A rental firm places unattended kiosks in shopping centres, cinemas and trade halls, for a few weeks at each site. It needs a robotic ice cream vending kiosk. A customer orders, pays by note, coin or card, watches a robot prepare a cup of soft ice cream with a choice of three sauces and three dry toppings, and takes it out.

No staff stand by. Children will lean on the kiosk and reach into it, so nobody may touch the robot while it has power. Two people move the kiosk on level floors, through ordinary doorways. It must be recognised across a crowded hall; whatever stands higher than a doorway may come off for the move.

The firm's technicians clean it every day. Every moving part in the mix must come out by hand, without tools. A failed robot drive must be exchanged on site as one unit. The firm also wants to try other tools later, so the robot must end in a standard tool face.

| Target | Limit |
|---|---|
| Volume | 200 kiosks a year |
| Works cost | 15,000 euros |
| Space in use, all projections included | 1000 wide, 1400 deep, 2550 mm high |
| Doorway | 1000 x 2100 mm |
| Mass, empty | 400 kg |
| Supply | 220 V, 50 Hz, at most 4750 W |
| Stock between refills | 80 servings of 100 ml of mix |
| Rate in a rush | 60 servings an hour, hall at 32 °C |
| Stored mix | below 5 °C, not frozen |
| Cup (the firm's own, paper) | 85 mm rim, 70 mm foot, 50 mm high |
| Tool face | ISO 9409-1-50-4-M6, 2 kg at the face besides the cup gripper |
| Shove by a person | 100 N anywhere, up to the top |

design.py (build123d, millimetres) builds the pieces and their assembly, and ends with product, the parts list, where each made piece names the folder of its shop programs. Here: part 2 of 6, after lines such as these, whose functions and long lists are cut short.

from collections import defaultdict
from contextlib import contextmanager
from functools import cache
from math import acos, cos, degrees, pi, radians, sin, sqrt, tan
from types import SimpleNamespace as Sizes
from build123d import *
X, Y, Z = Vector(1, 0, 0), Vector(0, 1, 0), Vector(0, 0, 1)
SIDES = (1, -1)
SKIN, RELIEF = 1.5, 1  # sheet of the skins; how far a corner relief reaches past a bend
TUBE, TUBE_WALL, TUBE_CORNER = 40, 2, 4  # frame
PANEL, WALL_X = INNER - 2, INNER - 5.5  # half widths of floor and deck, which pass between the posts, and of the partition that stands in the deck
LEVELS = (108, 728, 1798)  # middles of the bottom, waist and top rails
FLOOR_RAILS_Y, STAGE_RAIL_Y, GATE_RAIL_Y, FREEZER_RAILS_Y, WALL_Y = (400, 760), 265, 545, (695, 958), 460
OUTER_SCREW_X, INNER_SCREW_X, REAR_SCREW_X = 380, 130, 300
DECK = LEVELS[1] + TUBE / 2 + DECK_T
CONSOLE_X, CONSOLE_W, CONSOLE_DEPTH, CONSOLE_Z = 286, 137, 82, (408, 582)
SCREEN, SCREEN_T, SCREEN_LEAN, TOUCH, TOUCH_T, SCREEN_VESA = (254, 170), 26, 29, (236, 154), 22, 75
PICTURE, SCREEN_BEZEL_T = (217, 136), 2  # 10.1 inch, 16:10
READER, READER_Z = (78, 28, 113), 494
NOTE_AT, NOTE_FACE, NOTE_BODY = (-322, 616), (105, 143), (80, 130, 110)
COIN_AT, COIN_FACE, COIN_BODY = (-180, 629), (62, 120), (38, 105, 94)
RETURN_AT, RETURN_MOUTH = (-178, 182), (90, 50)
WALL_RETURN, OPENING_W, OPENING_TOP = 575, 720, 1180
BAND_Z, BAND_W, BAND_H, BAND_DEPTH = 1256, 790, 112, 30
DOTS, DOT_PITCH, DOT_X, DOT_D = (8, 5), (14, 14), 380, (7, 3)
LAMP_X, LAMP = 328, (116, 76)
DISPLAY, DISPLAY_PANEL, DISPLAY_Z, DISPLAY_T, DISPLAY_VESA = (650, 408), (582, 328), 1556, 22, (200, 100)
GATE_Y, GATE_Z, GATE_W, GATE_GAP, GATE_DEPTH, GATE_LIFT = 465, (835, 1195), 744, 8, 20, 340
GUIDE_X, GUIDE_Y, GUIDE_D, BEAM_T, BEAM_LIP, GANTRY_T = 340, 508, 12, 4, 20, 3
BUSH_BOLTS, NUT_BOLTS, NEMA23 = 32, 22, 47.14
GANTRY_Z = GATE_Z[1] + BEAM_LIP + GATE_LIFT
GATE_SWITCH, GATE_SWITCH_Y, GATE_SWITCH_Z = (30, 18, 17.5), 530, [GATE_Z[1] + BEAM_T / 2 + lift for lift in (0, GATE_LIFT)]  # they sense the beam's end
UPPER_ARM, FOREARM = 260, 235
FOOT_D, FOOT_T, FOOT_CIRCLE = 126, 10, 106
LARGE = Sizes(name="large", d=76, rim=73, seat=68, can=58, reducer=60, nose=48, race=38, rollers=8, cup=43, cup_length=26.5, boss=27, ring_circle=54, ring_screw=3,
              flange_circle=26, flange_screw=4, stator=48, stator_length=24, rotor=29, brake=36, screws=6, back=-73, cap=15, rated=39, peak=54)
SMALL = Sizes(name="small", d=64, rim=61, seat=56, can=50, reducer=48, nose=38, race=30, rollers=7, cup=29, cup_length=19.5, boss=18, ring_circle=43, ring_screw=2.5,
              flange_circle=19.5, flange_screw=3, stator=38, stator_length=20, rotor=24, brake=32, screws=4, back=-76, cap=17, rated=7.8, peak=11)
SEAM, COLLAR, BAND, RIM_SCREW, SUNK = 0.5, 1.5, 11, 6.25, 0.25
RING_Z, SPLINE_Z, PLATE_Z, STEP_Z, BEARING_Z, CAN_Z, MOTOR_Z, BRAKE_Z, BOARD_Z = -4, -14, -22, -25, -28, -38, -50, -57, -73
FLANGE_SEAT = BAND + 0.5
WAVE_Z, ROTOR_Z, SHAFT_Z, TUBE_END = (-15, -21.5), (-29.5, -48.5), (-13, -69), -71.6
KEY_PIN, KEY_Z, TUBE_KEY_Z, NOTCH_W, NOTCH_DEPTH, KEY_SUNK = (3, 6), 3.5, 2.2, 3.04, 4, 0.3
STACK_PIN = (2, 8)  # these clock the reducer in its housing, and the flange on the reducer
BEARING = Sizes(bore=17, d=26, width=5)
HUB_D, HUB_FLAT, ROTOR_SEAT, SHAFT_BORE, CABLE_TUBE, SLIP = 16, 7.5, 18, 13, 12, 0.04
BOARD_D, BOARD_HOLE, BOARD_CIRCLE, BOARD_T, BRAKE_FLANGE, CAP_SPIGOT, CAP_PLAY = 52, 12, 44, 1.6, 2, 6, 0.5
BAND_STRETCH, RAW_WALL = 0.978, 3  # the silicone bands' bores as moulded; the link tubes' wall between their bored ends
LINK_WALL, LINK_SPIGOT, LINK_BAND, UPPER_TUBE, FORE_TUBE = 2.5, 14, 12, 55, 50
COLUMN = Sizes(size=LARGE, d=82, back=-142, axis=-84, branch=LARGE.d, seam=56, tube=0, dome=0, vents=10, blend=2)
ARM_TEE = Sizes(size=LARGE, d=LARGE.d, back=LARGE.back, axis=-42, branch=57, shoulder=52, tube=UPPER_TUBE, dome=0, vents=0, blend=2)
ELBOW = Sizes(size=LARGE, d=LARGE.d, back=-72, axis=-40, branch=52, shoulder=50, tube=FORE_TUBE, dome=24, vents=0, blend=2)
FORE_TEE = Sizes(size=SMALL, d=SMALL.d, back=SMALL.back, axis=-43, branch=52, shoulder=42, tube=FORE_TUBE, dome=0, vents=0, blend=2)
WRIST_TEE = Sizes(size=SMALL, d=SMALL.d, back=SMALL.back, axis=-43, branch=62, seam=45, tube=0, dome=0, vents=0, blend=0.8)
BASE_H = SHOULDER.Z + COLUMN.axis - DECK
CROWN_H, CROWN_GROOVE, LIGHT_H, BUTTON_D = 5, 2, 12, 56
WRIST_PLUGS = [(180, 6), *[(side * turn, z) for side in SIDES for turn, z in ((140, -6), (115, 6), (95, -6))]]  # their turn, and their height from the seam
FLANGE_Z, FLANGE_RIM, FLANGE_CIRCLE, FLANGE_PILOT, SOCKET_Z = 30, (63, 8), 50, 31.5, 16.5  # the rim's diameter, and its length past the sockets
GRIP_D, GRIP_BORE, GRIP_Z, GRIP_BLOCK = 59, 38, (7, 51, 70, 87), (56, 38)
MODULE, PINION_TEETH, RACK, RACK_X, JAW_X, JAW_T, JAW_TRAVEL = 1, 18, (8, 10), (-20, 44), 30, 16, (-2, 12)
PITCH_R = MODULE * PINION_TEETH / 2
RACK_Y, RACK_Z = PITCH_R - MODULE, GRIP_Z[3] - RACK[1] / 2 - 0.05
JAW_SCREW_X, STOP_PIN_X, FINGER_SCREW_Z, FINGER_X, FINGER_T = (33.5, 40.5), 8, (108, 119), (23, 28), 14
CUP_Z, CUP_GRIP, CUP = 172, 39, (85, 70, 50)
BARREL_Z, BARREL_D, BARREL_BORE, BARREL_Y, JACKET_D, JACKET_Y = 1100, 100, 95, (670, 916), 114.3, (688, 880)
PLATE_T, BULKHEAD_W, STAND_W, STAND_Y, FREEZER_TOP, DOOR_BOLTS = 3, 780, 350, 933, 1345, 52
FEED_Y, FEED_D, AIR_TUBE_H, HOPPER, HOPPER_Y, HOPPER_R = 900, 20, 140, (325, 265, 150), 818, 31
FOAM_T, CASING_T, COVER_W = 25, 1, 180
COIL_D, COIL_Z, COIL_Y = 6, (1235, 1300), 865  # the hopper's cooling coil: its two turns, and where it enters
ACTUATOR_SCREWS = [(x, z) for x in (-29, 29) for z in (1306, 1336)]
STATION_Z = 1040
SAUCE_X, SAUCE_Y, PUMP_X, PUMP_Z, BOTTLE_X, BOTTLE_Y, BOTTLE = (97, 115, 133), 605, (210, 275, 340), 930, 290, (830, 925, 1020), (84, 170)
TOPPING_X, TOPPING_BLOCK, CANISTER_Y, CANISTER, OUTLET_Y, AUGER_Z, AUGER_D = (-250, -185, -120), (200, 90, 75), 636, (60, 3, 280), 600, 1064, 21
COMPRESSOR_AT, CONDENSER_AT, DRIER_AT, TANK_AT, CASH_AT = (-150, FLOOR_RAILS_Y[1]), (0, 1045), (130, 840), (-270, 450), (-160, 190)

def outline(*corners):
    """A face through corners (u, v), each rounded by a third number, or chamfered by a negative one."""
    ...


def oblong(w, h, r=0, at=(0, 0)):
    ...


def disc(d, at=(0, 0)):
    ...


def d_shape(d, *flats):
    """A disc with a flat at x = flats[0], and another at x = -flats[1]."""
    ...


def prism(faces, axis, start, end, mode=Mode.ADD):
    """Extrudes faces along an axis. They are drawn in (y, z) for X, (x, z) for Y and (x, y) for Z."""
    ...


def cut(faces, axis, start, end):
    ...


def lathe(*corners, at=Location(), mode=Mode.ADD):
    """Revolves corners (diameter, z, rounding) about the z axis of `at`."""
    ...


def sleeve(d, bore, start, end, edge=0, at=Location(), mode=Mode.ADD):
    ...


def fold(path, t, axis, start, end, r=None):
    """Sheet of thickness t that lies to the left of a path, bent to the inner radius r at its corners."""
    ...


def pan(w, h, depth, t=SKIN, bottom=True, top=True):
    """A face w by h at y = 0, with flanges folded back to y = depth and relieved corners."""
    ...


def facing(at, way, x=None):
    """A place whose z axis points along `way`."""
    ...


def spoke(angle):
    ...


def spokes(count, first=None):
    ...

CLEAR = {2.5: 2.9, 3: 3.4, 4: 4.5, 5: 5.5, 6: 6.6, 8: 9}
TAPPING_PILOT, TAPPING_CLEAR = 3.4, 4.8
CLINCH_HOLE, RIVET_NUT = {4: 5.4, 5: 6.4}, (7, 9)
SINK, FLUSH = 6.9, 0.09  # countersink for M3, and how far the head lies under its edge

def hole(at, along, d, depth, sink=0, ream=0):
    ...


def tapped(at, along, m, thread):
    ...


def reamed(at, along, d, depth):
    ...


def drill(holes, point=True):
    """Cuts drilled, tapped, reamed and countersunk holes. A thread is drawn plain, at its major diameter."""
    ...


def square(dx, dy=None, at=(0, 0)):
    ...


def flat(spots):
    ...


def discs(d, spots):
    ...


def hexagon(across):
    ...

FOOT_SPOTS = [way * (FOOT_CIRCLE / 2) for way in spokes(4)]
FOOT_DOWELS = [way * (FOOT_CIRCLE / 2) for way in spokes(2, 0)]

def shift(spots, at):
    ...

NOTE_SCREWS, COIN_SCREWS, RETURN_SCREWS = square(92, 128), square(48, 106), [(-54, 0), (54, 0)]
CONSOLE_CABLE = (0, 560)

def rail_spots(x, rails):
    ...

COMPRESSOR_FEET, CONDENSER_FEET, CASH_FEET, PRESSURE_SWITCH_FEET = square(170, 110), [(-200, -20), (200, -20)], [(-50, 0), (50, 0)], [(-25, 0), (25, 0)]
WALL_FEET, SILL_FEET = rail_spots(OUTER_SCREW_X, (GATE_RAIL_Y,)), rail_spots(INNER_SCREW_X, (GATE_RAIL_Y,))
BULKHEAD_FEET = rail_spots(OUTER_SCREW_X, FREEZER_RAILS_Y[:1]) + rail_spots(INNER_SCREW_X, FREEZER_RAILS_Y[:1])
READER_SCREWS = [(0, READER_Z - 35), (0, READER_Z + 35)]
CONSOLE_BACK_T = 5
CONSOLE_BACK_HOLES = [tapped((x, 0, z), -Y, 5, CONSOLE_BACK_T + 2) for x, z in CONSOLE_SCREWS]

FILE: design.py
@cache
def make_console_back():
    with BuildPart() as back:
        prism(oblong(CONSOLE_W - 2 * SKIN, 296, 1, (0, CONSOLE_CABLE[1])), Y, -CONSOLE_BACK_T, 0)
        cut(oblong(92, 266, 8, (0, CONSOLE_CABLE[1])), Y, -CONSOLE_BACK_T, 0)
        drill(CONSOLE_BACK_HOLES)
    return back.part


TOUCH_POCKET, SCREEN_R, SCREEN_CABLE = (TOUCH[0] + 0.6, TOUCH[1] + 0.6, 4.3), 12, 24
SCREEN_HOUSING_HOLES = [hole((*spot, SCREEN_T - TOUCH_T), -Z, CLEAR[4], 7) for spot in square(SCREEN_VESA)]


@cache
def make_screen_housing():
    with BuildPart() as housing:
        prism(oblong(*SCREEN, SCREEN_R), Z, 0, SCREEN_T)
        cut(oblong(*TOUCH_POCKET), Z, SCREEN_T - TOUCH_T, SCREEN_T)
        cut(disc(SCREEN_CABLE), Z, 0, SCREEN_T)
        drill(SCREEN_HOUSING_HOLES)
    return housing.part


@cache
def make_screen_bezel():
    """It covers the monitor's frame."""
    with BuildPart() as bezel:
        prism(oblong(*SCREEN, SCREEN_R), Z, SCREEN_T, SCREEN_T + SCREEN_BEZEL_T)
        cut(oblong(*PICTURE, 4), Z, SCREEN_T, SCREEN_T + SCREEN_BEZEL_T)
    return bezel.part


TOUCH_HOLES = [tapped((*spot, 0), Z, 4, 8) for spot in square(SCREEN_VESA)]


@cache
def make_touch_panel():
    with BuildPart() as panel:
        prism(oblong(*TOUCH, 4), Z, 0, TOUCH_T)
        drill(TOUCH_HOLES)
    return panel.part


READER_HOLES = [tapped((0, 0, z - READER_Z), -Y, 4, 8) for x, z in READER_SCREWS]


@cache
def make_card_reader():
    with BuildPart() as reader:
        prism(oblong(READER[0], READER[2], 4), Y, -READER[1], -12)
        prism(oblong(READER[0] - 8, READER[2] - 8, 4), Y, -12, -5)
        prism(oblong(READER[0], READER[2], 4), Y, -5, 0)
        cut(oblong(56, 2, at=(0, 8 - READER[1])), Z, READER[2] / 2 - 20, READER[2] / 2)
        drill(READER_HOLES)
    return reader.part


NOTE_HOLES = [tapped((x, 0, z), -Y, 4, 7) for x, z in NOTE_SCREWS]


@cache
def make_note_acceptor():
    with BuildPart() as unit:
        prism(oblong(*NOTE_FACE, 3), Y, -12, 0)
        prism(oblong(NOTE_BODY[0], NOTE_BODY[2]), Y, 0, NOTE_BODY[1])
        cut(oblong(78, 100, 2), Y, -12, -7)
        prism(outline((-7, -16), (-26, -8, 2), (-26, 4, 2), (-7, 14)), X, -39, 39)
        cut(oblong(70, 3, at=(0, -1)), Y, -26, -2)
        drill(NOTE_HOLES)
    return unit.part


COIN_HOLES = [tapped((x, 0, z), -Y, 4, 5) for x, z in COIN_SCREWS]


@cache
def make_coin_acceptor():
    with BuildPart() as unit:
        prism(oblong(*COIN_FACE, 3), Y, -9, 0)
        prism(oblong(COIN_BODY[0], COIN_BODY[2]), Y, 0, COIN_BODY[1])
        prism([*discs(7, COIN_SCREWS), disc(14, (6, -8)), oblong(26, 5, 1, (0, -44))], Y, -11, -9)
        prism(oblong(5, 22, 2, (6, -14)), Y, -18, -9)
        cut([oblong(3, 32, at=(-4, 30)), oblong(5, 24, at=(-8, -28))], Y, -9, -2)
        drill(COIN_HOLES)
    return unit.part


@cache
def make_coin_cup():
    with BuildPart() as cup:
        prism(oblong(RETURN_MOUTH[0] + 32, RETURN_MOUTH[1] + 8, 3), Y, 0, 2)
        prism(oblong(RETURN_MOUTH[0] + 4, RETURN_MOUTH[1] + 4, 5), Y, 0, 50)
        cut(oblong(*RETURN_MOUTH, 3), Y, 0, 48)
        cut(oblong(44, 34, 3, (0, 28)), Z, 0, RETURN_MOUTH[1])
        cut(discs(CLEAR[3], RETURN_SCREWS), Y, 0, 2)
    return cup.part


CASH_HOLES = [tapped((*spot, 0), Z, 6, 10) for spot in CASH_FEET]


@cache
def make_coin_hopper():
    """Its mouth lies under the coin acceptor, and its spout over the return cup."""
    spout = RETURN_AT[0] - CASH_AT[0]
    with BuildPart() as hopper:
        prism(oblong(130, 200, 6), Z, 0, 130)
        prism(outline((-100, 130), (100, 130), (100, 400), (-170, 400), (-170, 250)), X, -65, 65)
        prism(outline((-100, 128), (-100, 104), (-145, 86), (-145, 82), (-175, 82), (-175, 100)), X, spout - 20, spout + 20)
        cut(oblong(120, 250, 4, (0, -35)), Z, 270, 400)
        cut(oblong(36, 26, 2, (spout, -160)), Z, 82, 96)
        drill(CASH_HOLES)
    return hopper.part


# Partition, display and gate

WALL_TOP, WALL_SCREWS = LEVELS[2] + 14, rail_spots(REAR_SCREW_X, LEVELS[2:])
GATE_SWITCH_SCREWS = [(-9, 0), (9, 0)]
VESA_SPOTS = square(*DISPLAY_VESA, (0, DISPLAY_Z))
DISPLAY_CABLE, SOCKET_BAY = (230, 1660), 10


@cache
def make_partition():
    """It laps the head rail, and its slots take up the frame's tolerance."""
    inset, shoulder, foot = 2 * SKIN + RELIEF, LEVELS[2] - TUBE / 2 - 8, OUTER_SCREW_X - 14
    with BuildPart() as wall:
        fold([(-WALL_X, WALL_RETURN), (-WALL_X, WALL_Y), (WALL_X, WALL_Y), (WALL_X, WALL_RETURN)], SKIN, Z, DECK + inset, shoulder)
        prism(oblong(2 * (WALL_X - inset), WALL_TOP - shoulder, at=(0, (WALL_TOP + shoulder) / 2)), Y, WALL_Y, WALL_Y + SKIN)
        fold([(foot, DECK), (WALL_X, DECK), (WALL_X, DECK + 20)], SKIN, Y, GATE_RAIL_Y - 20, WALL_RETURN)
        fold([(-WALL_X, DECK + 20), (-WALL_X, DECK), (-foot, DECK)], SKIN, Y, GATE_RAIL_Y - 20, WALL_RETURN)
        cut([outline((-OPENING_W / 2, DECK), (OPENING_W / 2, DECK), (OPENING_W / 2, OPENING_TOP, 4), (-OPENING_W / 2, OPENING_TOP, 4)),
             *[oblong(LAMP[0] + 4, LAMP[1] + 4, 3, (side * LAMP_X, BAND_Z)) for side in SIDES], *discs(CLEAR[4], VESA_SPOTS), disc(30, DISPLAY_CABLE),
             *[oblong(TAPPING_CLEAR, TAPPING_CLEAR + 6, TAPPING_CLEAR / 2, spot) for spot in WALL_SCREWS]], Y, WALL_Y, WALL_Y + SKIN)
        cut(discs(TAPPING_CLEAR, WALL_FEET), Z, DECK, DECK + SKIN)
        cut([face for z in GATE_SWITCH_Z for face in discs(CLEAR[4], shift(GATE_SWITCH_SCREWS, (GATE_SWITCH_Y, z)))], X, WALL_X - SKIN, WALL_X)
    return wall.part


GATE_SWITCH_HOLES = [tapped((*spot, 0), Z, 4, 7) for spot in GATE_SWITCH_SCREWS]


@cache
def make_gate_switch():
    with BuildPart() as switch:
        prism(oblong(*GATE_SWITCH[:2], 1), Z, 0, GATE_SWITCH[2])
        drill(GATE_SWITCH_HOLES)
    return switch.part


@cache
def make_light_band():
    dots = [disc(DOT_D[0] + (DOT_D[1] - DOT_D[0]) * i / (DOTS[0] - 1), (side * (DOT_X - i * DOT_PITCH[0]), (k - (DOTS[1] - 1) / 2) * DOT_PITCH[1]))
            for side in SIDES for i in range(DOTS[0]) for k in range(DOTS[1])]
    with BuildPart() as band:
        pan(BAND_W, BAND_H, BAND_DEPTH)
        cut(dots, Y, 0, SKIN)
    return band.part


SURROUND_SCREWS = [(side * (DISPLAY[0] + DISPLAY_PANEL[0]) / 4, z) for side in SIDES for z in (-140, 0, 140)]
DISPLAY_HOLES = [tapped((x, 0, z), -Y, 4, 9) for x, z in square(*DISPLAY_VESA)]


@cache
def make_display_case():
    with BuildPart() as case:
        prism(oblong(*DISPLAY, 16), Y, -DISPLAY_T, 0)
        fillet(case.faces().sort_by(Axis.Y)[0].edges(), 5)
        cut(oblong(*DISPLAY_PANEL, 2, (0, 8)), Y, -DISPLAY_T, 5 - DISPLAY_T)
        cut(oblong(60, 40, 4, (DISPLAY_CABLE[0], DISPLAY_CABLE[1] - DISPLAY_Z)), Y, -SOCKET_BAY, 0)
        cut(discs(8, SURROUND_SCREWS), Y, -DISPLAY_T, 3 - DISPLAY_T)
        prism(discs(6, SURROUND_SCREWS), Y, 1 - DISPLAY_T, 3 - DISPLAY_T)
        drill(DISPLAY_HOLES)
    return case.part


@cache
def make_display_panel():
    with BuildPart() as panel:
        prism(oblong(*DISPLAY_PANEL, 2, (0, 8)), Y, 1 - DISPLAY_T, 5 - DISPLAY_T)
    return panel.part


SILL_T = 2
GUIDES = rail_spots(GUIDE_X, (GUIDE_Y,))


@cache
def make_gate_sill():
    with BuildPart() as sill:
        fold([(GATE_Y + GATE_DEPTH, GATE_Z[0]), (GATE_Y, GATE_Z[0]), (GATE_Y, DECK), (GATE_RAIL_Y + 15, DECK)], SILL_T, X, -OPENING_W / 2 - 4, OPENING_W / 2 + 4)
        cut([*discs(TAPPING_CLEAR, SILL_FEET), *discs(CLEAR[6], GUIDES)], Z, DECK, DECK + SILL_T)
        cut(oblong(SILL_T, GATE_Z[0] - DECK - 8 * SILL_T, at=(0, (GATE_Z[0] + DECK) / 2)), Y, GATE_Y, GATE_Y + SILL_T)  # the seam under the leaves' gap is a slit
    return sill.part


LEAF_W, LEAF_H = (GATE_W - GATE_GAP) / 2, GATE_Z[1] - GATE_Z[0]
LEAF_X = (LEAF_W + GATE_GAP) / 2
LEAF_SCREWS = [(side * LEAF_X + x, GATE_Y + 12) for side in SIDES for x in (-100, 100)]


@cache
def make_gate_leaf():
    with BuildPart() as leaf:
        pan(LEAF_W, LEAF_H, GATE_DEPTH, 1)
        cut(discs(CLEAR[4], shift(LEAF_SCREWS[:2], (-LEAF_X, -GATE_Y))), Z, 0, LEAF_H / 2)
    return leaf.part


BUSH_SCREWS = [(x + side * BUSH_BOLTS / 2, y) for x, y in GUIDES for side in SIDES]
NUT_SCREWS = [(side * NUT_BOLTS / 2, GUIDE_Y) for side in SIDES]
BEAM_HOLES = [*[tapped((*spot, GATE_Z[1] + BEAM_T), -Z, 4, BEAM_T + 2) for spot in LEAF_SCREWS + BUSH_SCREWS], *[tapped((*spot, GATE_Z[1] + BEAM_T), -Z, 3, BEAM_T + 2) for spot in NUT_SCREWS]]


@cache
def make_gate_beam():
    with BuildPart() as beam:
        fold([(GATE_Y + 1, GATE_Z[1]), (GUIDE_Y + 34, GATE_Z[1]), (GUIDE_Y + 34, GATE_Z[1] + BEAM_LIP)], BEAM_T, X, -GATE_W / 2, GATE_W / 2)
        cut([*discs(21.3, GUIDES), disc(14.4, (0, GUIDE_Y))], Z, GATE_Z[1], GATE_Z[1] + BEAM_T)
        drill(BEAM_HOLES)
    return beam.part


@cache
def make_gate_gantry():
    face = WALL_Y + SKIN
    with BuildPart() as gantry:
        fold([(face, DISPLAY_Z + DISPLAY_VESA[1] / 2 + 15), (face, GANTRY_Z), (GUIDE_Y + 40, GANTRY_Z)], GANTRY_T, X, -GUIDE_X - 20, GUIDE_X + 20)
        cut([*discs(CLEAR[6], GUIDES), disc(38.4, (0, GUIDE_Y)), *discs(CLEAR[5], square(NEMA23, at=(0, GUIDE_Y)))], Z, GANTRY_Z, GANTRY_Z + GANTRY_T)
        cut(discs(CLEAR[4], [spot for spot in VESA_SPOTS if spot[1] > DISPLAY_Z]), Y, face, face + GANTRY_T)
    return gantry.part


GUIDE_LENGTH = GANTRY_Z - DECK - SILL_T
GUIDE_HOLES = [tapped((0, 0, 0), Z, 6, 14), tapped((0, 0, GUIDE_LENGTH), -Z, 6, 14)]


@cache
def make_guide_rod():
    with BuildPart() as rod:
        sleeve(GUIDE_D, 0, 0, GUIDE_LENGTH, -0.5)
        drill(GUIDE_HOLES)
    return rod.part


@cache
def make_flanged_bush(bore, d, length, bolts, screw, thick):
    """A linear bush or a lead screw's nut: its flange stands on z = 0, its body hangs below."""
    with BuildPart() as bush:
        prism(oblong(bolts + 10, d + 6, 8), Z, 0, thick)
        sleeve(d, 0, thick - length, 0)
        cut([disc(bore), *discs(CLEAR[screw], [(-bolts / 2, 0), (bolts / 2, 0)])], Z, -length, thick)
    return bush.part


GATE_MOTOR_HOLES = [tapped((*spot, 0), Z, 5, 8) for spot in square(NEMA23)]


@cache
def make_gate_motor():
    """The lead screw doesn't lock itself: a brake behind the motor holds the gate up without power, and its lever frees the gate to be raised by hand."""
    with BuildPart() as motor:
        prism(outline(*[(x, y, -3) for x, y in ((-28.2, -28.2), (28.2, -28.2), (28.2, 28.2), (-28.2, 28.2))]), Z, 0, 56)
        sleeve(56, 0, 56, 96, 2)
        prism(oblong(12, 50, 4, (0, 48)), Z, 84, 88)
        sleeve(38.1, 0, -1.6, 0)
        cut(disc(10.1), Z, -2, 40)
        drill(GATE_MOTOR_HOLES)
    return motor.part


# Joint cartridge

def rim_holes(size, z, tap=0):
    """The radial screws under a band: countersunk in a rim, or tapped so deep in the spigot under it."""
    return [tapped(way * (size.seat / 2) + Z * z, -way, 3, tap) if tap else hole(way * (size.rim / 2) + Z * z, -way, CLEAR[3], 4, sink=6.72 + 2 * SUNK)
            for way in spokes(size.screws)]


def ring_spots(size):
    return [way * (size.ring_circle / 2) for way in spokes(6, 0)]


def flange_spots(size):
    return [way * (size.flange_circle / 2) for way in spokes(6, 0)]


def key_seat(d, z, depth=5):
    """The hole for a radial pin, on the x axis of a spigot."""
    return reamed((d / 2, 0, z), -X, KEY_PIN[0] - 0.02, depth)


def key_notch(d, face, way=-1, place=Location()):
    """Through a rim of diameter d, from its face."""
    extrude(place * Pos(Z=face) * oblong(12, NOTCH_W, at=(d / 2, 0)), NOTCH_DEPTH, dir=place.z_axis.direction * way, mode=Mode.SUBTRACT)


def stack_pin(circle):
    return spoke(30) * (circle / 2)


def boss_z(size):
    return PLATE_Z + size.cup_length


def output_face(size):
    return boss_z(size) + size.rollers + 1.5


def flange_top(size):
    return max(output_face(size) + 4, BAND)


BOARD_SPOTS = [way * (BOARD_CIRCLE / 2) for way in spokes(3, 60)]
LEAD_TURN, LEAD_R, LEAD_HOLE, LEAD_D = 225, 20, 4, 1.5  # the way of the motor's three wires, 0.5 mm2 in PTFE
BEARING_BACK = MOTOR_Z - BEARING.width


def motor_housing_holes(size):
    return [*rim_holes(size, -RIM_SCREW, (size.seat - size.reducer) / 2 + 1.5), key_seat(size.seat, -KEY_Z),
            *[tapped(spot + Z * STEP_Z, -Z, size.ring_screw, 10) for spot in ring_spots(size)], reamed(stack_pin(size.ring_circle) + Z * STEP_Z, -Z, STACK_PIN[0] - 0.02, 3),
            *[tapped(spot + Z * BRAKE_Z, Z, 2.5, 5) for spot in BOARD_SPOTS], hole(spoke(LEAD_TURN) * LEAD_R + Z * BRAKE_Z, Z, LEAD_HOLE, 11)]


@cache
def make_motor_housing(name):
    size = SIZES[name]
    with BuildPart() as housing:
        lathe((size.reducer + SLIP, -SEAM, -0.4), (size.rim - 0.4, -SEAM), (size.rim - 0.4, -COLLAR), (size.seat - SLIP, -COLLAR),
              (size.seat - SLIP, -BAND - 1), (size.seat - 3, -BAND - 4), (size.seat - 3, CAN_Z, -0.5), (size.can, CAN_Z, 0.5),
              (size.can, BRAKE_Z, -0.3), (22, BRAKE_Z), (22, BEARING_BACK - 0.6), (BEARING.d + 0.03, BEARING_BACK - 0.6), (BEARING.d + 0.03, MOTOR_Z, -0.3),
              (size.stator + 0.05, MOTOR_Z), (size.stator + 0.05, STEP_Z, -0.3), (size.reducer + SLIP, STEP_Z))
        drill(motor_housing_holes(size))
    return housing.part


def bearing_plate_holes(size):
    return [*[hole(spot + Z * PLATE_Z, -Z, CLEAR[size.ring_screw], 4) for spot in ring_spots(size)], hole(stack_pin(size.ring_circle) + Z * PLATE_Z, -Z, STACK_PIN[0] + 0.2, 4)]


@cache
def make_bearing_plate(name):
    size, shoulder, hub = SIZES[name], BEARING_Z + BEARING.width, BEARING.d + 3
    with BuildPart() as plate:
        lathe((22, PLATE_Z), (size.reducer, PLATE_Z), (size.reducer, STEP_Z, -0.5), (hub, STEP_Z, 0.4), (hub, BEARING_Z),
              (BEARING.d - 0.015, BEARING_Z, -0.3), (BEARING.d - 0.015, shoulder), (22, shoulder))
        drill(bearing_plate_holes(size))
    return plate.part


def output_flange_holes(size):
    top = Z * flange_top(size)
    return [*rim_holes(size, RIM_SCREW, 4.6), key_seat(size.seat, KEY_Z, 4), *[hole(spot + top, -Z, CLEAR[size.flange_screw], 6) for spot in flange_spots(size)],
            reamed(stack_pin(size.flange_circle) + top, -Z, STACK_PIN[0] - 0.02, 6)]


@cache
def make_output_flange(name):
    """A cap over the reducer's nose, piloted on its inner race."""
    size = SIZES[name]
    face, top, pilot, room = output_face(size), flange_top(size), size.race - 0.2 + SLIP, size.nose + 1
    crown = [(room + 6, BAND, 0.5), (room + 6, top, -1)] * (top > BAND)
    with BuildPart() as flange:
        lathe((CABLE_TUBE + 0.1, face), (pilot, face), (pilot, face - 0.6), (room, face - 0.6), (room, SEAM, -0.4), (size.rim - 0.4, SEAM), (size.rim - 0.4, COLLAR),
              (size.seat - SLIP, COLLAR), (size.seat - SLIP, BAND, -0.6), *crown, (CABLE_TUBE + 0.1, top))
        drill(output_flange_holes(size))
    return flange.part


HUBS = ((WAVE_Z[1], SHAFT_Z[0]), (SHAFT_Z[1], BRAKE_Z - 1))


@cache
def make_rotor_shaft():
    """A flat on each hub drives the wave generator and the brake's disc."""
    hub, journal = HUB_D - SLIP, BEARING.bore + 0.01
    with BuildPart() as shaft:
        lathe((SHAFT_BORE, SHAFT_Z[0]), (hub, SHAFT_Z[0], -0.4), (hub, WAVE_Z[1]), (journal, WAVE_Z[1], -0.2), (journal, BEARING_Z), (19.5, BEARING_Z),
              (19.5, ROTOR_Z[0]), (ROTOR_SEAT - 0.05, ROTOR_Z[0]), (ROTOR_SEAT - 0.05, MOTOR_Z), (journal, MOTOR_Z), (journal, BRAKE_Z - 1, -0.2),
              (hub, BRAKE_Z - 1), (hub, SHAFT_Z[1], -0.4), (SHAFT_BORE, SHAFT_Z[1]))
        for ends in HUBS:
            cut(oblong(4, HUB_D, at=(HUB_FLAT - SLIP + 2, 0)), Z, *ends)
    return shaft.part


@cache
def make_hub_ring(d, start, end):
    bore = d_shape(HUB_D, HUB_FLAT)
    with BuildPart() as ring:
        prism(disc(d), Z, start, end)
        cut(bore, Z, start, end)
    return ring.part


@cache
def make_cable_tube(name):
    with BuildPart() as tube:
        sleeve(CABLE_TUBE, CABLE_TUBE - 2, TUBE_END, flange_top(SIZES[name]))
    return tube.part


@cache
def make_outer_race(name):
    size = SIZES[name]
    back, front = boss_z(size) + 0.5, output_face(size) - 1
    with BuildPart() as race:
        lathe((size.cup + 1.5, SPLINE_Z), (size.reducer, SPLINE_Z), (size.reducer, RING_Z), (size.nose, RING_Z), (size.nose, front, -0.4), (size.race, front), (size.race, back), (size.cup + 1.5, back))
        cut(discs(CLEAR[size.ring_screw], flat(ring_spots(size))), Z, SPLINE_Z, RING_Z)
    return race.part


def inner_race_holes(size):
    face = Z * output_face(size)
    return [*[tapped(spot + face, -Z, size.flange_screw, size.rollers + 1) for spot in flange_spots(size)], hole(stack_pin(size.flange_circle) + face, -Z, STACK_PIN[0] + 0.02, 5)]


@cache
def make_inner_race(name):
    size = SIZES[name]
    boss = boss_z(size)
    with BuildPart() as race:
        lathe((13.5, boss), (size.boss, boss), (size.boss, boss + 0.5), (size.race - 0.2, boss + 0.5), (size.race - 0.2, output_face(size), -0.2), (13.5, output_face(size)))
        drill(inner_race_holes(size))
    return race.part


@cache
def make_circular_spline(name):
    size = SIZES[name]
    with BuildPart() as spline:
        sleeve(size.reducer, size.cup + 0.2, PLATE_Z, SPLINE_Z)
        cut(discs(CLEAR[size.ring_screw], flat(ring_spots(size))), Z, PLATE_Z, SPLINE_Z)
        cut(discs(STACK_PIN[0] + 0.05, flat([stack_pin(size.ring_circle)])), Z, PLATE_Z, PLATE_Z + 3)
    return spline.part


@cache
def make_flexspline(name):
    """Only its boss is fixed to the inner race: diaphragm and wall are free to flex."""
    size = SIZES[name]
    boss = boss_z(size)
    with BuildPart() as cup:
        lathe((13.5, boss), (size.cup, boss, 1), (size.cup, WAVE_Z[1]), (size.cup - 1, WAVE_Z[1]), (size.cup - 1, boss - 0.5, 0.5), (size.boss, boss - 0.5), (size.boss, boss - 3), (13.5, boss - 3))
    return cup.part


@cache
def make_brake(name):
    size = SIZES[name]
    with BuildPart() as brake:
        lathe((24.4, BRAKE_Z), (50, BRAKE_Z), (50, BRAKE_Z - BRAKE_FLANGE), (size.brake, BRAKE_Z - BRAKE_FLANGE), (size.brake, BRAKE_Z - 9, -0.5), (24.4, BRAKE_Z - 9))
        cut([*discs(CLEAR[2.5], flat(BOARD_SPOTS)), Rot(Z=LEAD_TURN) * oblong(12, LEAD_HOLE + 1, 2, (LEAD_R + 4.1, 0))], Z, BRAKE_Z - BRAKE_FLANGE, BRAKE_Z)
    return brake.part


# The two code rings lie one round the other, in one plane under the board. The output's has two tracks of 1.28 mm poles, whose field dies away within
# a millimetre and which a differential nonius chip reads; the rotor's has the motor's own poles, on the rim of a steel cup.
OUTPUT_RING, ROTOR_RING, OUTPUT_SENSOR_R, ROTOR_SENSOR_R = 30, (31, 37), 11.2, 18.7


@cache
def make_rotor_encoder_ring():
    back, floor, face = SHAFT_Z[1] + 2.5, SHAFT_Z[1], TUBE_END + 0.1
    with BuildPart() as ring:
        lathe((HUB_D, back), (ROTOR_RING[1], back, -0.5), (ROTOR_RING[1], face), (ROTOR_RING[0], face), (ROTOR_RING[0], floor), (HUB_D, floor))
    return ring.part


SPACER = BRAKE_Z - BRAKE_FLANGE - BOARD_Z
SPACER_HOLES = [tapped(Z * SPACER, -Z, 2.5, 6)]


@cache
def make_board_spacer():
    with BuildPart() as spacer:
        prism(hexagon(4.5), Z, 0, SPACER)
        prism(disc(2.5), Z, -6, 0)
        drill(SPACER_HOLES)
    return spacer.part


BOARD_NOTCH = (21.5, 9)  # the cables' way past the board: where it begins, and its width
LEAD_NOTCH = (20.3, 5)  # and the same for the motor's wires
# The plugs of the cable through the joint, of the one past the notch, of motor and brake, and of the status lamp
HUB_PLUG, RIM_PLUG, MOTOR_PLUG, BRAKE_PLUG, LAMP_PLUG = Vector(13.5, 0), Vector(-13.5, 0), Vector(2.5, -16), Vector(16, 12.6), Vector(15, -12.2)
MOTOR_PINS = (-1, -3, 3)  # the contacts of the three phases, from the middle of their plug


@cache
def make_joint_board():
    with BuildPart() as board:
        sleeve(BOARD_D, BOARD_HOLE, 0, BOARD_T)
        cut([Rot(Z=turn) * oblong(20, wide, 1, (start + 10, 0)) for turn, (start, wide) in ((0, BOARD_NOTCH), (-LEAD_TURN, LEAD_NOTCH))], Z, 0, BOARD_T)
        cut(discs(2.7, flat(BOARD_SPOTS)), Z, 0, BOARD_T)
    return board.part


def cap_skin(size):
    """Outside of a cap that stands on z = 0, its spigot below."""
    spigot = size.d - 6 - CAP_PLAY
    return [(spigot - 0.2, -CAP_SPIGOT), (spigot, 0), (size.d, 0), (size.d - 0.6, size.cap, size.cap - 3 if size is LARGE else 7), (0, size.cap + 1.5 * (size is SMALL))]


def cap_room(size):
    inner, roof = size.seat - 1, size.cap - 2.5
    return [(0, roof + 1.5 * (size is SMALL)), (inner - 0.5, roof, size.cap - 6 if size is LARGE else 4), (inner, -CAP_SPIGOT)]


@cache
def make_cap(name):
    with BuildPart() as cap:
        lathe(*cap_skin(SIZES[name]), *cap_room(SIZES[name]))
    return cap.part


def joint_band_section(size):
    """It grips the driven link's rim, and runs clear of the motor's."""
    edge, bore = BAND - 0.3, round(size.rim * BAND_STRETCH, 1)
    return [(bore, 0), (bore, edge), (size.d + 0.4, edge), (size.d + 0.4, -edge), (size.rim + 0.8, -edge), (size.rim + 0.8, -SEAM)]

@cache
def make_joint_band(name):
    with BuildPart() as band:
        lathe(*joint_band_section(SIZES[name]))
    return band.part


@cache
def make_link_band(tube):
    with BuildPart() as band:
        sleeve(tube + 3, round(tube * BAND_STRETCH, 1), 0, LINK_BAND)
    return band.part


SIZES = {size.name: size for size in (LARGE, SMALL)}


# Arm links

def branch(tee, x=0):
    """A place on the branch of a housing, z pointing out of it and x along the housing's axis."""
    return facing((x, 0, tee.axis), X, Z)


def moved(holes, place):
    return [Sizes(**{**vars(h), "at": (place * Pos(h.at)).position, "along": way_in(place, h.along)}) for h in holes]


def way_in(place, way):
    return (place * Pos(way)).position - place.position


def branch_bore(tee):
    return tee.tube - 2 * LINK_WALL - 8 if tee.tube else tee.size.seat - 2


def link_spots():
    return [(way, Z * (LINK_BAND / 2)) for way in spokes(6)]


def cap_holes(tee):
    return [tapped(way * (tee.d / 2) + Z * (tee.back + CAP_SPIGOT / 2 + 0.3), -way, 3, 4.5) for way in spokes(2, 0 if tee.vents else 90)] * (not tee.dome)


def tee_holes(tee):
    spigot = [*[tapped(way * (tee.tube / 2 - LINK_WALL) + z, -way, 3, 5.5) for way, z in link_spots()], key_seat(tee.tube - 2 * LINK_WALL, TUBE_KEY_Z)]
    joint = moved(spigot, branch(tee, tee.shoulder)) if tee.tube else moved(rim_holes(tee.size, -RIM_SCREW), branch(tee, tee.seam))
    under_vents = [hole((0, -tee.d / 2, tee.back + 21), Y, 2.5, 5)] * bool(tee.vents)
    plugs = [hole(spoke(turn) * (tee.d / 2) + Z * (tee.axis + z), -spoke(turn), 4, 0.5) for turn, z in WRIST_PLUGS] * (tee is WRIST_TEE)
    return [*rim_holes(tee.size, -RIM_SCREW), *joint, *cap_holes(tee), *under_vents, *plugs]


def tee_room(tee, stock=0):
    """The room along a housing's axis, as its core leaves it."""
    size, front, room = tee.size, -COLLAR + stock, tee.d - 7
    if tee.dome:
        return [(0, front), (size.seat - 2, front), (size.seat - 2, tee.back + 4, tee.dome - 5), (0, tee.back + 4)]
    return [(0, front), (size.seat - 2, front), (size.seat - 2, -BAND - 1), (room, size.seat - room - BAND - 3), (room, tee.back - stock), (0, tee.back - stock)]


def vent_slots(tee):
    return [oblong(1.6, 10, 0, ((k - (tee.vents - 1) / 2) * 3.4, tee.back + 12)) for k in range(tee.vents)]


def branch_end(tee):
    return tee.shoulder + LINK_SPIGOT if tee.tube else tee.seam - COLLAR


def tube_spigot(tee):
    return tee.tube - 2 * LINK_WALL - 0.1


def seat_depth(tee):
    return FLANGE_SEAT if tee.dome else BAND + 4


def tee_casting(tee, stock=0):
    """A housing before its seats are bored, with so much stock on the faces that are machined."""
    size, front, back, end = tee.size, stock - COLLAR, tee.back - stock * (not tee.dome), branch_end(tee) + stock
    with BuildPart() as casting:
        flare = [(tee.d, size.d - tee.d - BAND)] * (tee.d > size.d)
        lathe((0, front), (size.rim, front), (size.rim, -BAND), (size.d, -BAND), *flare, (tee.d, back, tee.dome), (0, back))
        if tee.tube:
            spigot, shoulder = tube_spigot(tee) + 2 * stock, tee.shoulder + stock
            lathe((0, 0), (tee.branch, 0), (tee.branch, shoulder), (spigot, shoulder, 0.8 * stock), (spigot, end, -0.5), (0, end), at=branch(tee))
        else:
            lathe((0, 0), (tee.branch, 0), (tee.branch, tee.seam - BAND), (size.rim, tee.seam - BAND), (size.rim, end), (0, end), at=branch(tee))
        fillet(casting.edges().filter_by(GeomType.BSPLINE), tee.blend)
        lathe(*tee_room(tee, stock), mode=Mode.SUBTRACT)
        sleeve(branch_bore(tee), 0, 0, end, at=branch(tee), mode=Mode.SUBTRACT)
        if tee.vents:
            cut(vent_slots(tee), Y, -tee.d, 0)
        if tee is WRIST_TEE:
            cut(((disc(tee.d + 2) - disc(tee.d - 1)) & oblong(tee.d, 2 * tee.d, at=(-tee.d / 2, 0))).face(), Z, tee.axis - 0.5, tee.axis + 0.5)
    return casting.part


def tee_housing(tee):
    size, casting = tee.size, tee_casting(tee)
    with BuildPart() as housing:
        add(casting)
        bore_seat(size, seat_depth(tee))
        if not tee.tube:
            bore_seat(size, FLANGE_SEAT, branch(tee, tee.seam))
        if not tee.dome:
            sleeve(tee.d - 6, 0, tee.back, tee.back + CAP_SPIGOT + 0.5, mode=Mode.SUBTRACT)
        drill(tee_holes(tee))
    return housing.part


@cache
def make_column():
    return tee_housing(COLUMN)


@cache
def make_arm_housing():
    return tee_housing(ARM_TEE)


@cache
def make_elbow():
    return tee_housing(ELBOW)


@cache
def make_forearm_housing():
    return tee_housing(FORE_TEE)


@cache
def make_wrist_housing():
    return tee_housing(WRIST_TEE)


UPPER_LENGTH, FORE_LENGTH = UPPER_ARM - 2 * ARM_TEE.shoulder, FOREARM - ELBOW.shoulder - FORE_TEE.shoulder


def link_tube_holes(d, length):
    return [hole(way * (d / 2) + end, -way, CLEAR[3], 4, sink=6.72 + 2 * SUNK) for way, z in link_spots() for end in (z, Z * length - z)]


def tube_notches(length):
    return [oblong(NOTCH_W, 2 * NOTCH_DEPTH, NOTCH_W / 2, (0, z)) for z in (0, length)]


@cache
def make_link_tube(d, length):
    with BuildPart() as tube:
        seat, raw, deep = d - 2 * LINK_WALL, d - 2 * RAW_WALL, LINK_SPIGOT + 0.5
        lathe((seat, 0, -0.3), (d, 0), (d, length), (seat, length, -0.3), (seat, length - deep), (raw, length - deep), (raw, deep), (seat, deep))
        drill(link_tube_holes(d, length))
        cut(tube_notches(length), X, 0, d)
    return tube.part


BASE_HOLES = [*rim_holes(LARGE, -RIM_SCREW), *[hole(spot + Z * (FOOT_T - BASE_H), -Z, CLEAR[8], FOOT_T + 1) for spot in FOOT_SPOTS],
              reamed(FOOT_DOWELS[0] + Z * (FOOT_T - BASE_H), -Z, 6.02, FOOT_T + 1), hole(FOOT_DOWELS[1] + Z * (FOOT_T - BASE_H), -Z, 6.3, FOOT_T + 1)]


def base_casting(stock=0):
    with BuildPart() as casting:
        lathe((LARGE.seat - 2, stock - COLLAR), (LARGE.rim, stock - COLLAR), (LARGE.rim, -BAND), (LARGE.d, -BAND), (LARGE.d, FOOT_T - BASE_H, 5), (FOOT_D, FOOT_T - BASE_H, 2),
              (FOOT_D, -BASE_H - stock), (LARGE.seat - 2, -BASE_H - stock))
    return casting.part


def bore_seat(size, depth, place=Location()):
    lathe((0, -COLLAR), (size.seat + 0.8, -COLLAR), (size.seat, -COLLAR - 0.4), (size.seat, -depth), (0, -depth), at=place, mode=Mode.SUBTRACT)
    key_notch(size.rim, -COLLAR, place=place)


@cache
def make_arm_base():
    casting = base_casting()
    with BuildPart() as base:
        add(casting)
        bore_seat(LARGE, FLANGE_SEAT)
        drill(BASE_HOLES)
    return base.part


@cache
def make_column_crown():
    spigot, neck = COLUMN.d - 6 - SLIP, COLUMN.d - 3
    with BuildPart() as crown:
        lathe((spigot - 4, -CAP_SPIGOT), (spigot, -CAP_SPIGOT, -0.5), (spigot, 0), (neck, 0), (neck, CROWN_GROOVE), (COLUMN.d, CROWN_GROOVE, -0.3), (COLUMN.d, CROWN_H),
              (24, CROWN_H), (24, CROWN_H - 3), (spigot - 4, CROWN_H - 3, 1))
    return crown.part


@cache
def make_column_light():
    with BuildPart() as light:
        lathe((BUTTON_D - 4, 0), (COLUMN.d, 0), (COLUMN.d - 6, LIGHT_H - 3, 7), (BUTTON_D + 0.2, LIGHT_H), (BUTTON_D + 0.2, LIGHT_H - 3), (BUTTON_D - 4, LIGHT_H - 3))
    return light.part


# Tool head and gripper

FLANGE_SPOTS = [way * (FLANGE_CIRCLE / 2) for way in spokes(4)]
FLANGE_PIN = X * (FLANGE_CIRCLE / 2)
SOCKET_WAY, SPARE_WAY, GRIP_SOCKET_WAY, GRIP_SOCKET_Z = spoke(66), spoke(160), spoke(15), 20
TOOL_WALL = (SMALL.d - FLANGE_PILOT) / 2
TOOL_HEAD_HOLES = [*rim_holes(SMALL, RIM_SCREW), *[tapped(spot + Z * FLANGE_Z, -Z, 6, 10.5) for spot in FLANGE_SPOTS], reamed(FLANGE_PIN + Z * FLANGE_Z, -Z, 6, 6),
                   *[hole(way * (SMALL.d / 2) + Z * SOCKET_Z, -way, 8.1, 19) for way in (SOCKET_WAY, SPARE_WAY)]]


@cache
def make_tool_head():
    with BuildPart() as head:
        lathe((SMALL.seat, COLLAR, -0.4), (SMALL.rim, COLLAR), (SMALL.rim, BAND), (SMALL.d, BAND), (SMALL.d, FLANGE_Z - FLANGE_RIM[1]),
              (FLANGE_RIM[0], FLANGE_Z - FLANGE_RIM[1]), (FLANGE_RIM[0], FLANGE_Z, -0.3), (FLANGE_PILOT, FLANGE_Z, -0.4),
              (FLANGE_PILOT, BAND + 0.5, -0.5), (SMALL.seat, BAND + 0.5))
        drill(TOOL_HEAD_HOLES)
        key_notch(SMALL.rim, COLLAR, 1)
    return head.part


COUPLING_FLOOR, COUPLING_SPIGOT, COUNTERBORE = 3.5, 15, 11
COUPLING_HOLES = [*[hole(spot + Z * GRIP_Z[0], -Z, CLEAR[6], 9) for spot in FLANGE_SPOTS], hole(FLANGE_PIN + Z * GRIP_Z[0], -Z, 6.1, 9)]
GRIP_SCREW_WAYS, GRIP_SCREW_Z, DIMPLE = spokes(3, 75), 11, 1.2
DIMPLES = [hole(way * (GRIP_BORE / 2) + Z * GRIP_SCREW_Z, -way, 4.2, DIMPLE) for way in GRIP_SCREW_WAYS]  # the body's set screws catch in these


@cache
def make_gripper_coupling():
    with BuildPart() as coupling:
        lathe((20, -2), (FLANGE_PILOT - SLIP, -2, -0.4), (FLANGE_PILOT - SLIP, 0), (SMALL.d, 0, -0.3), (SMALL.d, GRIP_Z[0], -0.5), (GRIP_BORE - SLIP, GRIP_Z[0]),
              (GRIP_BORE - SLIP, COUPLING_SPIGOT, -0.5), (20, COUPLING_SPIGOT))
        drill(COUPLING_HOLES + DIMPLES)
        cut(discs(COUNTERBORE, flat(FLANGE_SPOTS)), Z, COUPLING_FLOOR, GRIP_Z[0])
    return coupling.part


HEAD_SPOTS, HEAD_SEAT, HEAD_BORE, FACET_Y = square(22, 45), GRIP_Z[2] - 3.2, 6, 26.5
FRONT_PLATE, FRONT_PLATE_Y, FRONT_PLATE_SCREWS = (34, 17, 1.5, (0, GRIP_Z[3] - 6.5)), GRIP_BLOCK[1] / 2, [(side * 10, GRIP_Z[3] - 4) for side in SIDES]
LED_AT, LED_D, LED_WAY = (12, GRIP_Z[2] + 4.6), 2, (12, 12)  # the gripper's status LED, and where its leads run down to the motor's driver
MOTOR_FACE, MOTOR_SPOTS = GRIP_Z[1] - 4, [(0, -11), (0, 11)]
GRIP_BODY_HOLES = [*[tapped(way * (GRIP_D / 2) + Z * GRIP_SCREW_Z, -way, 4, 12) for way in GRIP_SCREW_WAYS],
                   hole(GRIP_SOCKET_WAY * (GRIP_D / 2) + Z * GRIP_SOCKET_Z, -GRIP_SOCKET_WAY, 8.1, 12),
                   *[tapped((*spot, GRIP_Z[1]), -Z, 3, 7.5) for spot in HEAD_SPOTS], *[hole((*spot, GRIP_Z[1]), -Z, CLEAR[3], 5, sink=SINK) for spot in MOTOR_SPOTS],
                   hole((*LED_WAY, GRIP_Z[1]), -Z, 2.5, 5)]


@cache
def make_gripper_body():
    with BuildPart() as body:
        lathe((GRIP_BORE, GRIP_Z[0], -0.5), (GRIP_D, GRIP_Z[0], -0.5), (GRIP_D, GRIP_Z[1], -0.5), (12, GRIP_Z[1]), (12, MOTOR_FACE), (GRIP_BORE, MOTOR_FACE))
        drill(GRIP_BODY_HOLES)
    return body.part


GRIP_MOTOR_HOLES = [tapped((*spot, MOTOR_FACE), -Z, 3, 5) for spot in MOTOR_SPOTS]


@cache
def make_gripper_motor():
    with BuildPart() as motor:
        lathe((0, COUPLING_SPIGOT + 2), (30, COUPLING_SPIGOT + 2, 1), (30, MOTOR_FACE), (11.9, MOTOR_FACE), (11.9, MOTOR_FACE + 3), (6.1, MOTOR_FACE + 3), (6.1, MOTOR_FACE - 8), (0, MOTOR_FACE - 8))
        drill(GRIP_MOTOR_HOLES)
    return motor.part


MOTOR_FLAT = 2.5


@cache
def make_gripper_shaft():
    with BuildPart() as shaft:
        sleeve(6, 0, MOTOR_FACE - 7.9, MOTOR_FACE + 19)
        cut(oblong(2, 6, at=(MOTOR_FLAT + 1, 0)), Z, MOTOR_FACE + 5, MOTOR_FACE + 19)
    return shaft.part


COVER_SPOTS, PINION_ROOM, RACK_WAY = [(-20, 0), (20, 0)], 21, (RACK[0] + 0.1, RACK[1] + 0.1)
GRIP_HEAD_HOLES = [*[hole((*spot, GRIP_Z[2]), -Z, CLEAR[3], 20) for spot in HEAD_SPOTS], *[tapped((*spot, GRIP_Z[3]), -Z, 3, 7) for spot in COVER_SPOTS]]
GRIP_FRONT_HOLES = [*[tapped((x, FRONT_PLATE_Y, z), -Y, 2.5, 4) for x, z in FRONT_PLATE_SCREWS], hole((LED_AT[0], FRONT_PLATE_Y, LED_AT[1]), -Y, LED_D + 0.1, FRONT_PLATE_Y - LED_WAY[1])]
LED_WAY_HOLES = [hole((*LED_WAY, GRIP_Z[1]), Z, 2.5, LED_AT[1] - GRIP_Z[1])]


@cache
def make_gripper_head():
    with BuildPart() as head:
        sleeve(GRIP_D, 0, GRIP_Z[1], GRIP_Z[2])
        prism(oblong(*GRIP_BLOCK), Z, GRIP_Z[2], GRIP_Z[3])
        prism(disc(GRIP_D), Z, GRIP_Z[1], GRIP_Z[3], Mode.INTERSECT)
        cut(disc(PINION_ROOM), Z, GRIP_Z[1], GRIP_Z[3])
        cut([oblong(GRIP_D, RACK_WAY[0], at=(0, side * (RACK_Y + RACK[0] / 2))) for side in SIDES], Z, GRIP_Z[3] - RACK_WAY[1], GRIP_Z[3])
        cut(discs(HEAD_BORE, HEAD_SPOTS), Z, HEAD_SEAT, GRIP_Z[2])
        cut(oblong(GRIP_D, 10, at=(0, FACET_Y + 5)), Z, GRIP_Z[1], GRIP_Z[2])
        drill(GRIP_HEAD_HOLES + GRIP_FRONT_HOLES + LED_WAY_HOLES)
    return head.part


@cache
def make_gripper_plate():
    with BuildPart() as plate:
        prism(oblong(*FRONT_PLATE), Y, FRONT_PLATE_Y, FRONT_PLATE_Y + SKIN)
        cut([*discs(CLEAR[2.5], FRONT_PLATE_SCREWS), disc(LED_D + 0.2, LED_AT)], Y, FRONT_PLATE_Y, FRONT_PLATE_Y + SKIN)
    return plate.part


@cache
def make_gripper_cover():
    low, high = (STOP_PIN_X + end for end in JAW_TRAVEL)
    with BuildPart() as cover:
        prism(oblong(GRIP_BLOCK[0] - 2, GRIP_BLOCK[1], 8), Z, GRIP_Z[3], GRIP_Z[3] + 2)
        cut([oblong(high - low + 3, 3.4, 1.2, (side * (low + high) / 2, side * (RACK_Y + 5))) for side in SIDES], Z, GRIP_Z[3], GRIP_Z[3] + 2)
        cut(discs(CLEAR[3], COVER_SPOTS), Z, GRIP_Z[3], GRIP_Z[3] + 2)
    return cover.part


BACKLASH, PRESSURE = 0.08, radians(20)
PINION_HOLES = [tapped((6, 0, GRIP_Z[1] + 6), -X, 3, 4.5)]
PINION_BORE, PINION_HUB = 6.02, (12, GRIP_Z[1] + 1)
PINION_FACE = (GRIP_Z[3] - RACK[1], GRIP_Z[3] - 0.5)


def pinion_outline():
    """Involute teeth, the first on the x axis."""
    base, root, tip = PITCH_R * cos(PRESSURE), PITCH_R - 1.25 * MODULE, PITCH_R + MODULE

    def half(radius):
        pressure = acos(min(base / radius, 1))
        return degrees((pi * MODULE / 2 - BACKLASH) / (2 * PITCH_R) + tan(PRESSURE) - PRESSURE - tan(pressure) + pressure)

    edges = []
    for k in range(PINION_TEETH):
        middle, pitch = 360 * k / PINION_TEETH, 360 / PINION_TEETH
        rise, fall = ([spoke(middle + side * half(r)) * r for r in (root, base, (base + tip) / 2, tip)] for side in (-1, 1))
        for flank in (rise, fall):
            edges += [Edge.make_line(*flank[:2]), Edge.make_three_point_arc(*flank[1:])]
        edges += [Edge.make_line(rise[3], fall[3]), Edge.make_line(fall[0], spoke(middle + pitch - half(root)) * root)]
    return Face(Wire(edges))


@cache
def make_pinion():
    with BuildPart() as pinion:
        sleeve(PINION_HUB[0], 0, PINION_HUB[1], PINION_FACE[0])
        prism(pinion_outline(), Z, *PINION_FACE)
        cut(disc(PINION_BORE), Z, GRIP_Z[1], GRIP_Z[3])
        drill(PINION_HOLES)
    return pinion.part


RACK_GAPS = [pi * MODULE * (k + 0.5) for k in range(-6, 3)]
RACK_HOLES = [*[tapped((x, RACK_Y, RACK_Z), Y, 3, RACK[0] + 1.5) for x in JAW_SCREW_X], reamed((STOP_PIN_X, RACK_Y + 5, RACK_Z + RACK[1] / 2), -Z, 2.98, RACK[1] + 1)]


@cache
def make_rack():
    mouth, floor = (pi * MODULE / 4 + BACKLASH / 2 + rise * MODULE * tan(PRESSURE) for rise in (1, -1.25))
    with BuildPart() as rack:
        prism(oblong(*RACK, at=(RACK_Y + RACK[0] / 2, RACK_Z)), X, *RACK_X)
        cut([outline((x - mouth, RACK_Y), (x + mouth, RACK_Y), (x + floor, RACK_Y + 2.25 * MODULE), (x - floor, RACK_Y + 2.25 * MODULE))
             for x in RACK_GAPS], Z, GRIP_Z[2], GRIP_Z[3])
        drill(RACK_HOLES)
    return rack.part


JAW_HOLES = [*[hole((x, -JAW_T / 2, RACK_Z), Y, CLEAR[3], JAW_T + 1) for x in JAW_SCREW_X], *[tapped((FINGER_X[1], 0, z), X, 3, 7.5) for z in FINGER_SCREW_Z]]
JAW_LEG, FINGER_SEAT = 6, (102, 124)
JAW = [(JAW_X, 70, 1), (RACK_X[1], 70, 2), (RACK_X[1], 92, 3), (FINGER_X[1] + JAW_LEG, FINGER_SEAT[0], 5), (FINGER_X[1] + JAW_LEG, FINGER_SEAT[1], 1), (FINGER_X[1], FINGER_SEAT[1]),
       (FINGER_X[1], 99, 2), (JAW_X, 95, 5)]


@cache
def make_jaw():
    with BuildPart() as jaw:
        prism(outline(*JAW), Y, -JAW_T / 2, JAW_T / 2)
        drill(JAW_HOLES)
    return jaw.part


FINGER_HOLES = [hole((FINGER_X[0], 0, z), X, CLEAR[3], 6, sink=SINK) for z in FINGER_SCREW_Z]


@cache
def make_finger():
    """Beyond the jaw it steps out, flush with the jaw's back."""
    inner, outer, tip, back, step = CUP_GRIP, CUP_GRIP + 8, spoke(24), FINGER_X[1] + JAW_LEG, FINGER_SEAT[1] + 5.5
    roots = [(x, CUP_Z - sqrt(r * r - x * x)) for x, r in ((FINGER_X[0], inner), (back, outer))]
    with BuildPart() as finger:
        with BuildSketch(Plane.XZ) as side:
            with BuildLine():
                Polyline(roots[0], (FINGER_X[0], FINGER_SEAT[0]), (FINGER_X[1], FINGER_SEAT[0]), (FINGER_X[1], step), (back, step), roots[1])
                for root, r in zip(roots, (inner, outer)):
                    ThreePointArc(root, (r, CUP_Z), (tip.X * r, CUP_Z + tip.Y * r))
                Line(*[(tip.X * r, CUP_Z + tip.Y * r) for r in (inner, outer)])
            make_face()
            fillet([side.vertices().sort_by_distance((*corner, 0))[0] for corner in (roots[1], (FINGER_X[1], step))], 5)
        extrude(amount=FINGER_T / 2, both=True)
        drill(FINGER_HOLES)
    return finger.part


@cache
def make_plug(angled, wall):
    """An M8 socket that reaches through a wall under z = 0, drawn as one with the plug that screws onto it"""
    with BuildPart() as plug:
        lathe((0, -wall), (8, -wall), (8, 0), (10, 0), (10, 4), (11, 4), (11, 15, 1), *([] if angled else [(7, 22)]), (0, 15 if angled else 22))
        if angled:
            lathe((0, 0), (9, 0), (7, 22), (0, 22), at=facing(Z * 9.5, X))
    return plug.part


# Freezer

ALONG_BARREL = facing((0, 0, BARREL_Z), Y, X)  # its z is the cabinet's y
BOLT_SPOTS = square(2 * DOOR_BOLTS, at=(0, BARREL_Z))
BLOCK_BOLTS = [((left + right) / 2, AUGER_Z + 12) for left, right in zip(TOPPING_X, TOPPING_X[1:])]
AUGER_MOTOR_SCREWS = [(x, AUGER_Z + side * 16) for x in TOPPING_X for side in SIDES]
PUMP_SCREWS = [(x + side * 24, PUMP_Z) for x in PUMP_X for side in SIDES]
SHELF_SCREWS = [(x, STATION_Z - 26) for x in (160, 267, 370)]
UV_AT, UV_SCREWS = (-210, 930), [(-310, 930), (-110, 930)]
BULKHEAD_WAYS = {"sauce": (115, 1130), "lamp": (-355, 938)}
BULKHEAD_HOLES = [hole((x, BARREL_Y[0], z), Y, CLEAR[3], PLATE_T + 1, sink=SINK) for x, z in AUGER_MOTOR_SCREWS]


HOPPER_BODY, HOPPER_RIM = (HOPPER[0] - 25, HOPPER[1] - 25), FREEZER_TOP + PLATE_T
HOPPER_FLOOR = HOPPER_RIM + 1 - HOPPER[2]
FEED_Z = (BARREL_Z + BARREL_BORE / 2 + 0.5, HOPPER_FLOOR + 1)
# The room for the foam, round the hopper and round the barrel
FOAM_X, FOAM_Y = HOPPER_BODY[0] / 2 + FOAM_T, (BARREL_Y[0] + PLATE_T, HOPPER_Y + HOPPER_BODY[1] / 2 + FOAM_T)
FOAM_Z = (round(BARREL_Z - JACKET_D / 2 - FOAM_T), HOPPER_FLOOR - FOAM_T)
CASING_X, CASING_BACK, CASING_Z = FOAM_X + CASING_T, FOAM_Y[1] + CASING_T, FOAM_Z[1] - CASING_T
COIL_X, COIL_ENDS = (HOPPER_BODY[0] + COIL_D) / 2 + 0.2, [HOPPER_Y + side * ((HOPPER_BODY[1] + COIL_D) / 2 + 0.2) for side in SIDES]
SUCTION_Z = BARREL_Z + JACKET_D / 2 + 29


def freezer_wall(width, front, top, bore):
    """A wall with a foot toward the rear, and the barrel's hole."""
    fold([(front, top), (front, DECK), (front + 42, DECK)], PLATE_T, X, -width / 2, width / 2)
    cut([disc(bore + 0.3, (0, BARREL_Z)), *discs(CLEAR[8], BOLT_SPOTS)], Y, front, front + PLATE_T)


@cache
def make_bulkhead():
    with BuildPart() as wall:
        freezer_wall(BULKHEAD_W, BARREL_Y[0], FREEZER_TOP, BARREL_D)
        cut([*discs(CLINCH_HOLE[4], ACTUATOR_SCREWS), *discs(CLEAR[4], PUMP_SCREWS + UV_SCREWS), *discs(CLEAR[5], SHELF_SCREWS), *discs(8.2, BLOCK_BOLTS),
             *discs(12.4, [(x, AUGER_Z) for x in TOPPING_X]), *discs(28, BULKHEAD_WAYS.values())], Y, BARREL_Y[0], BARREL_Y[0] + PLATE_T)
        cut(discs(TAPPING_CLEAR, BULKHEAD_FEET), Z, DECK, DECK + PLATE_T)
        drill(BULKHEAD_HOLES)
    return wall.part
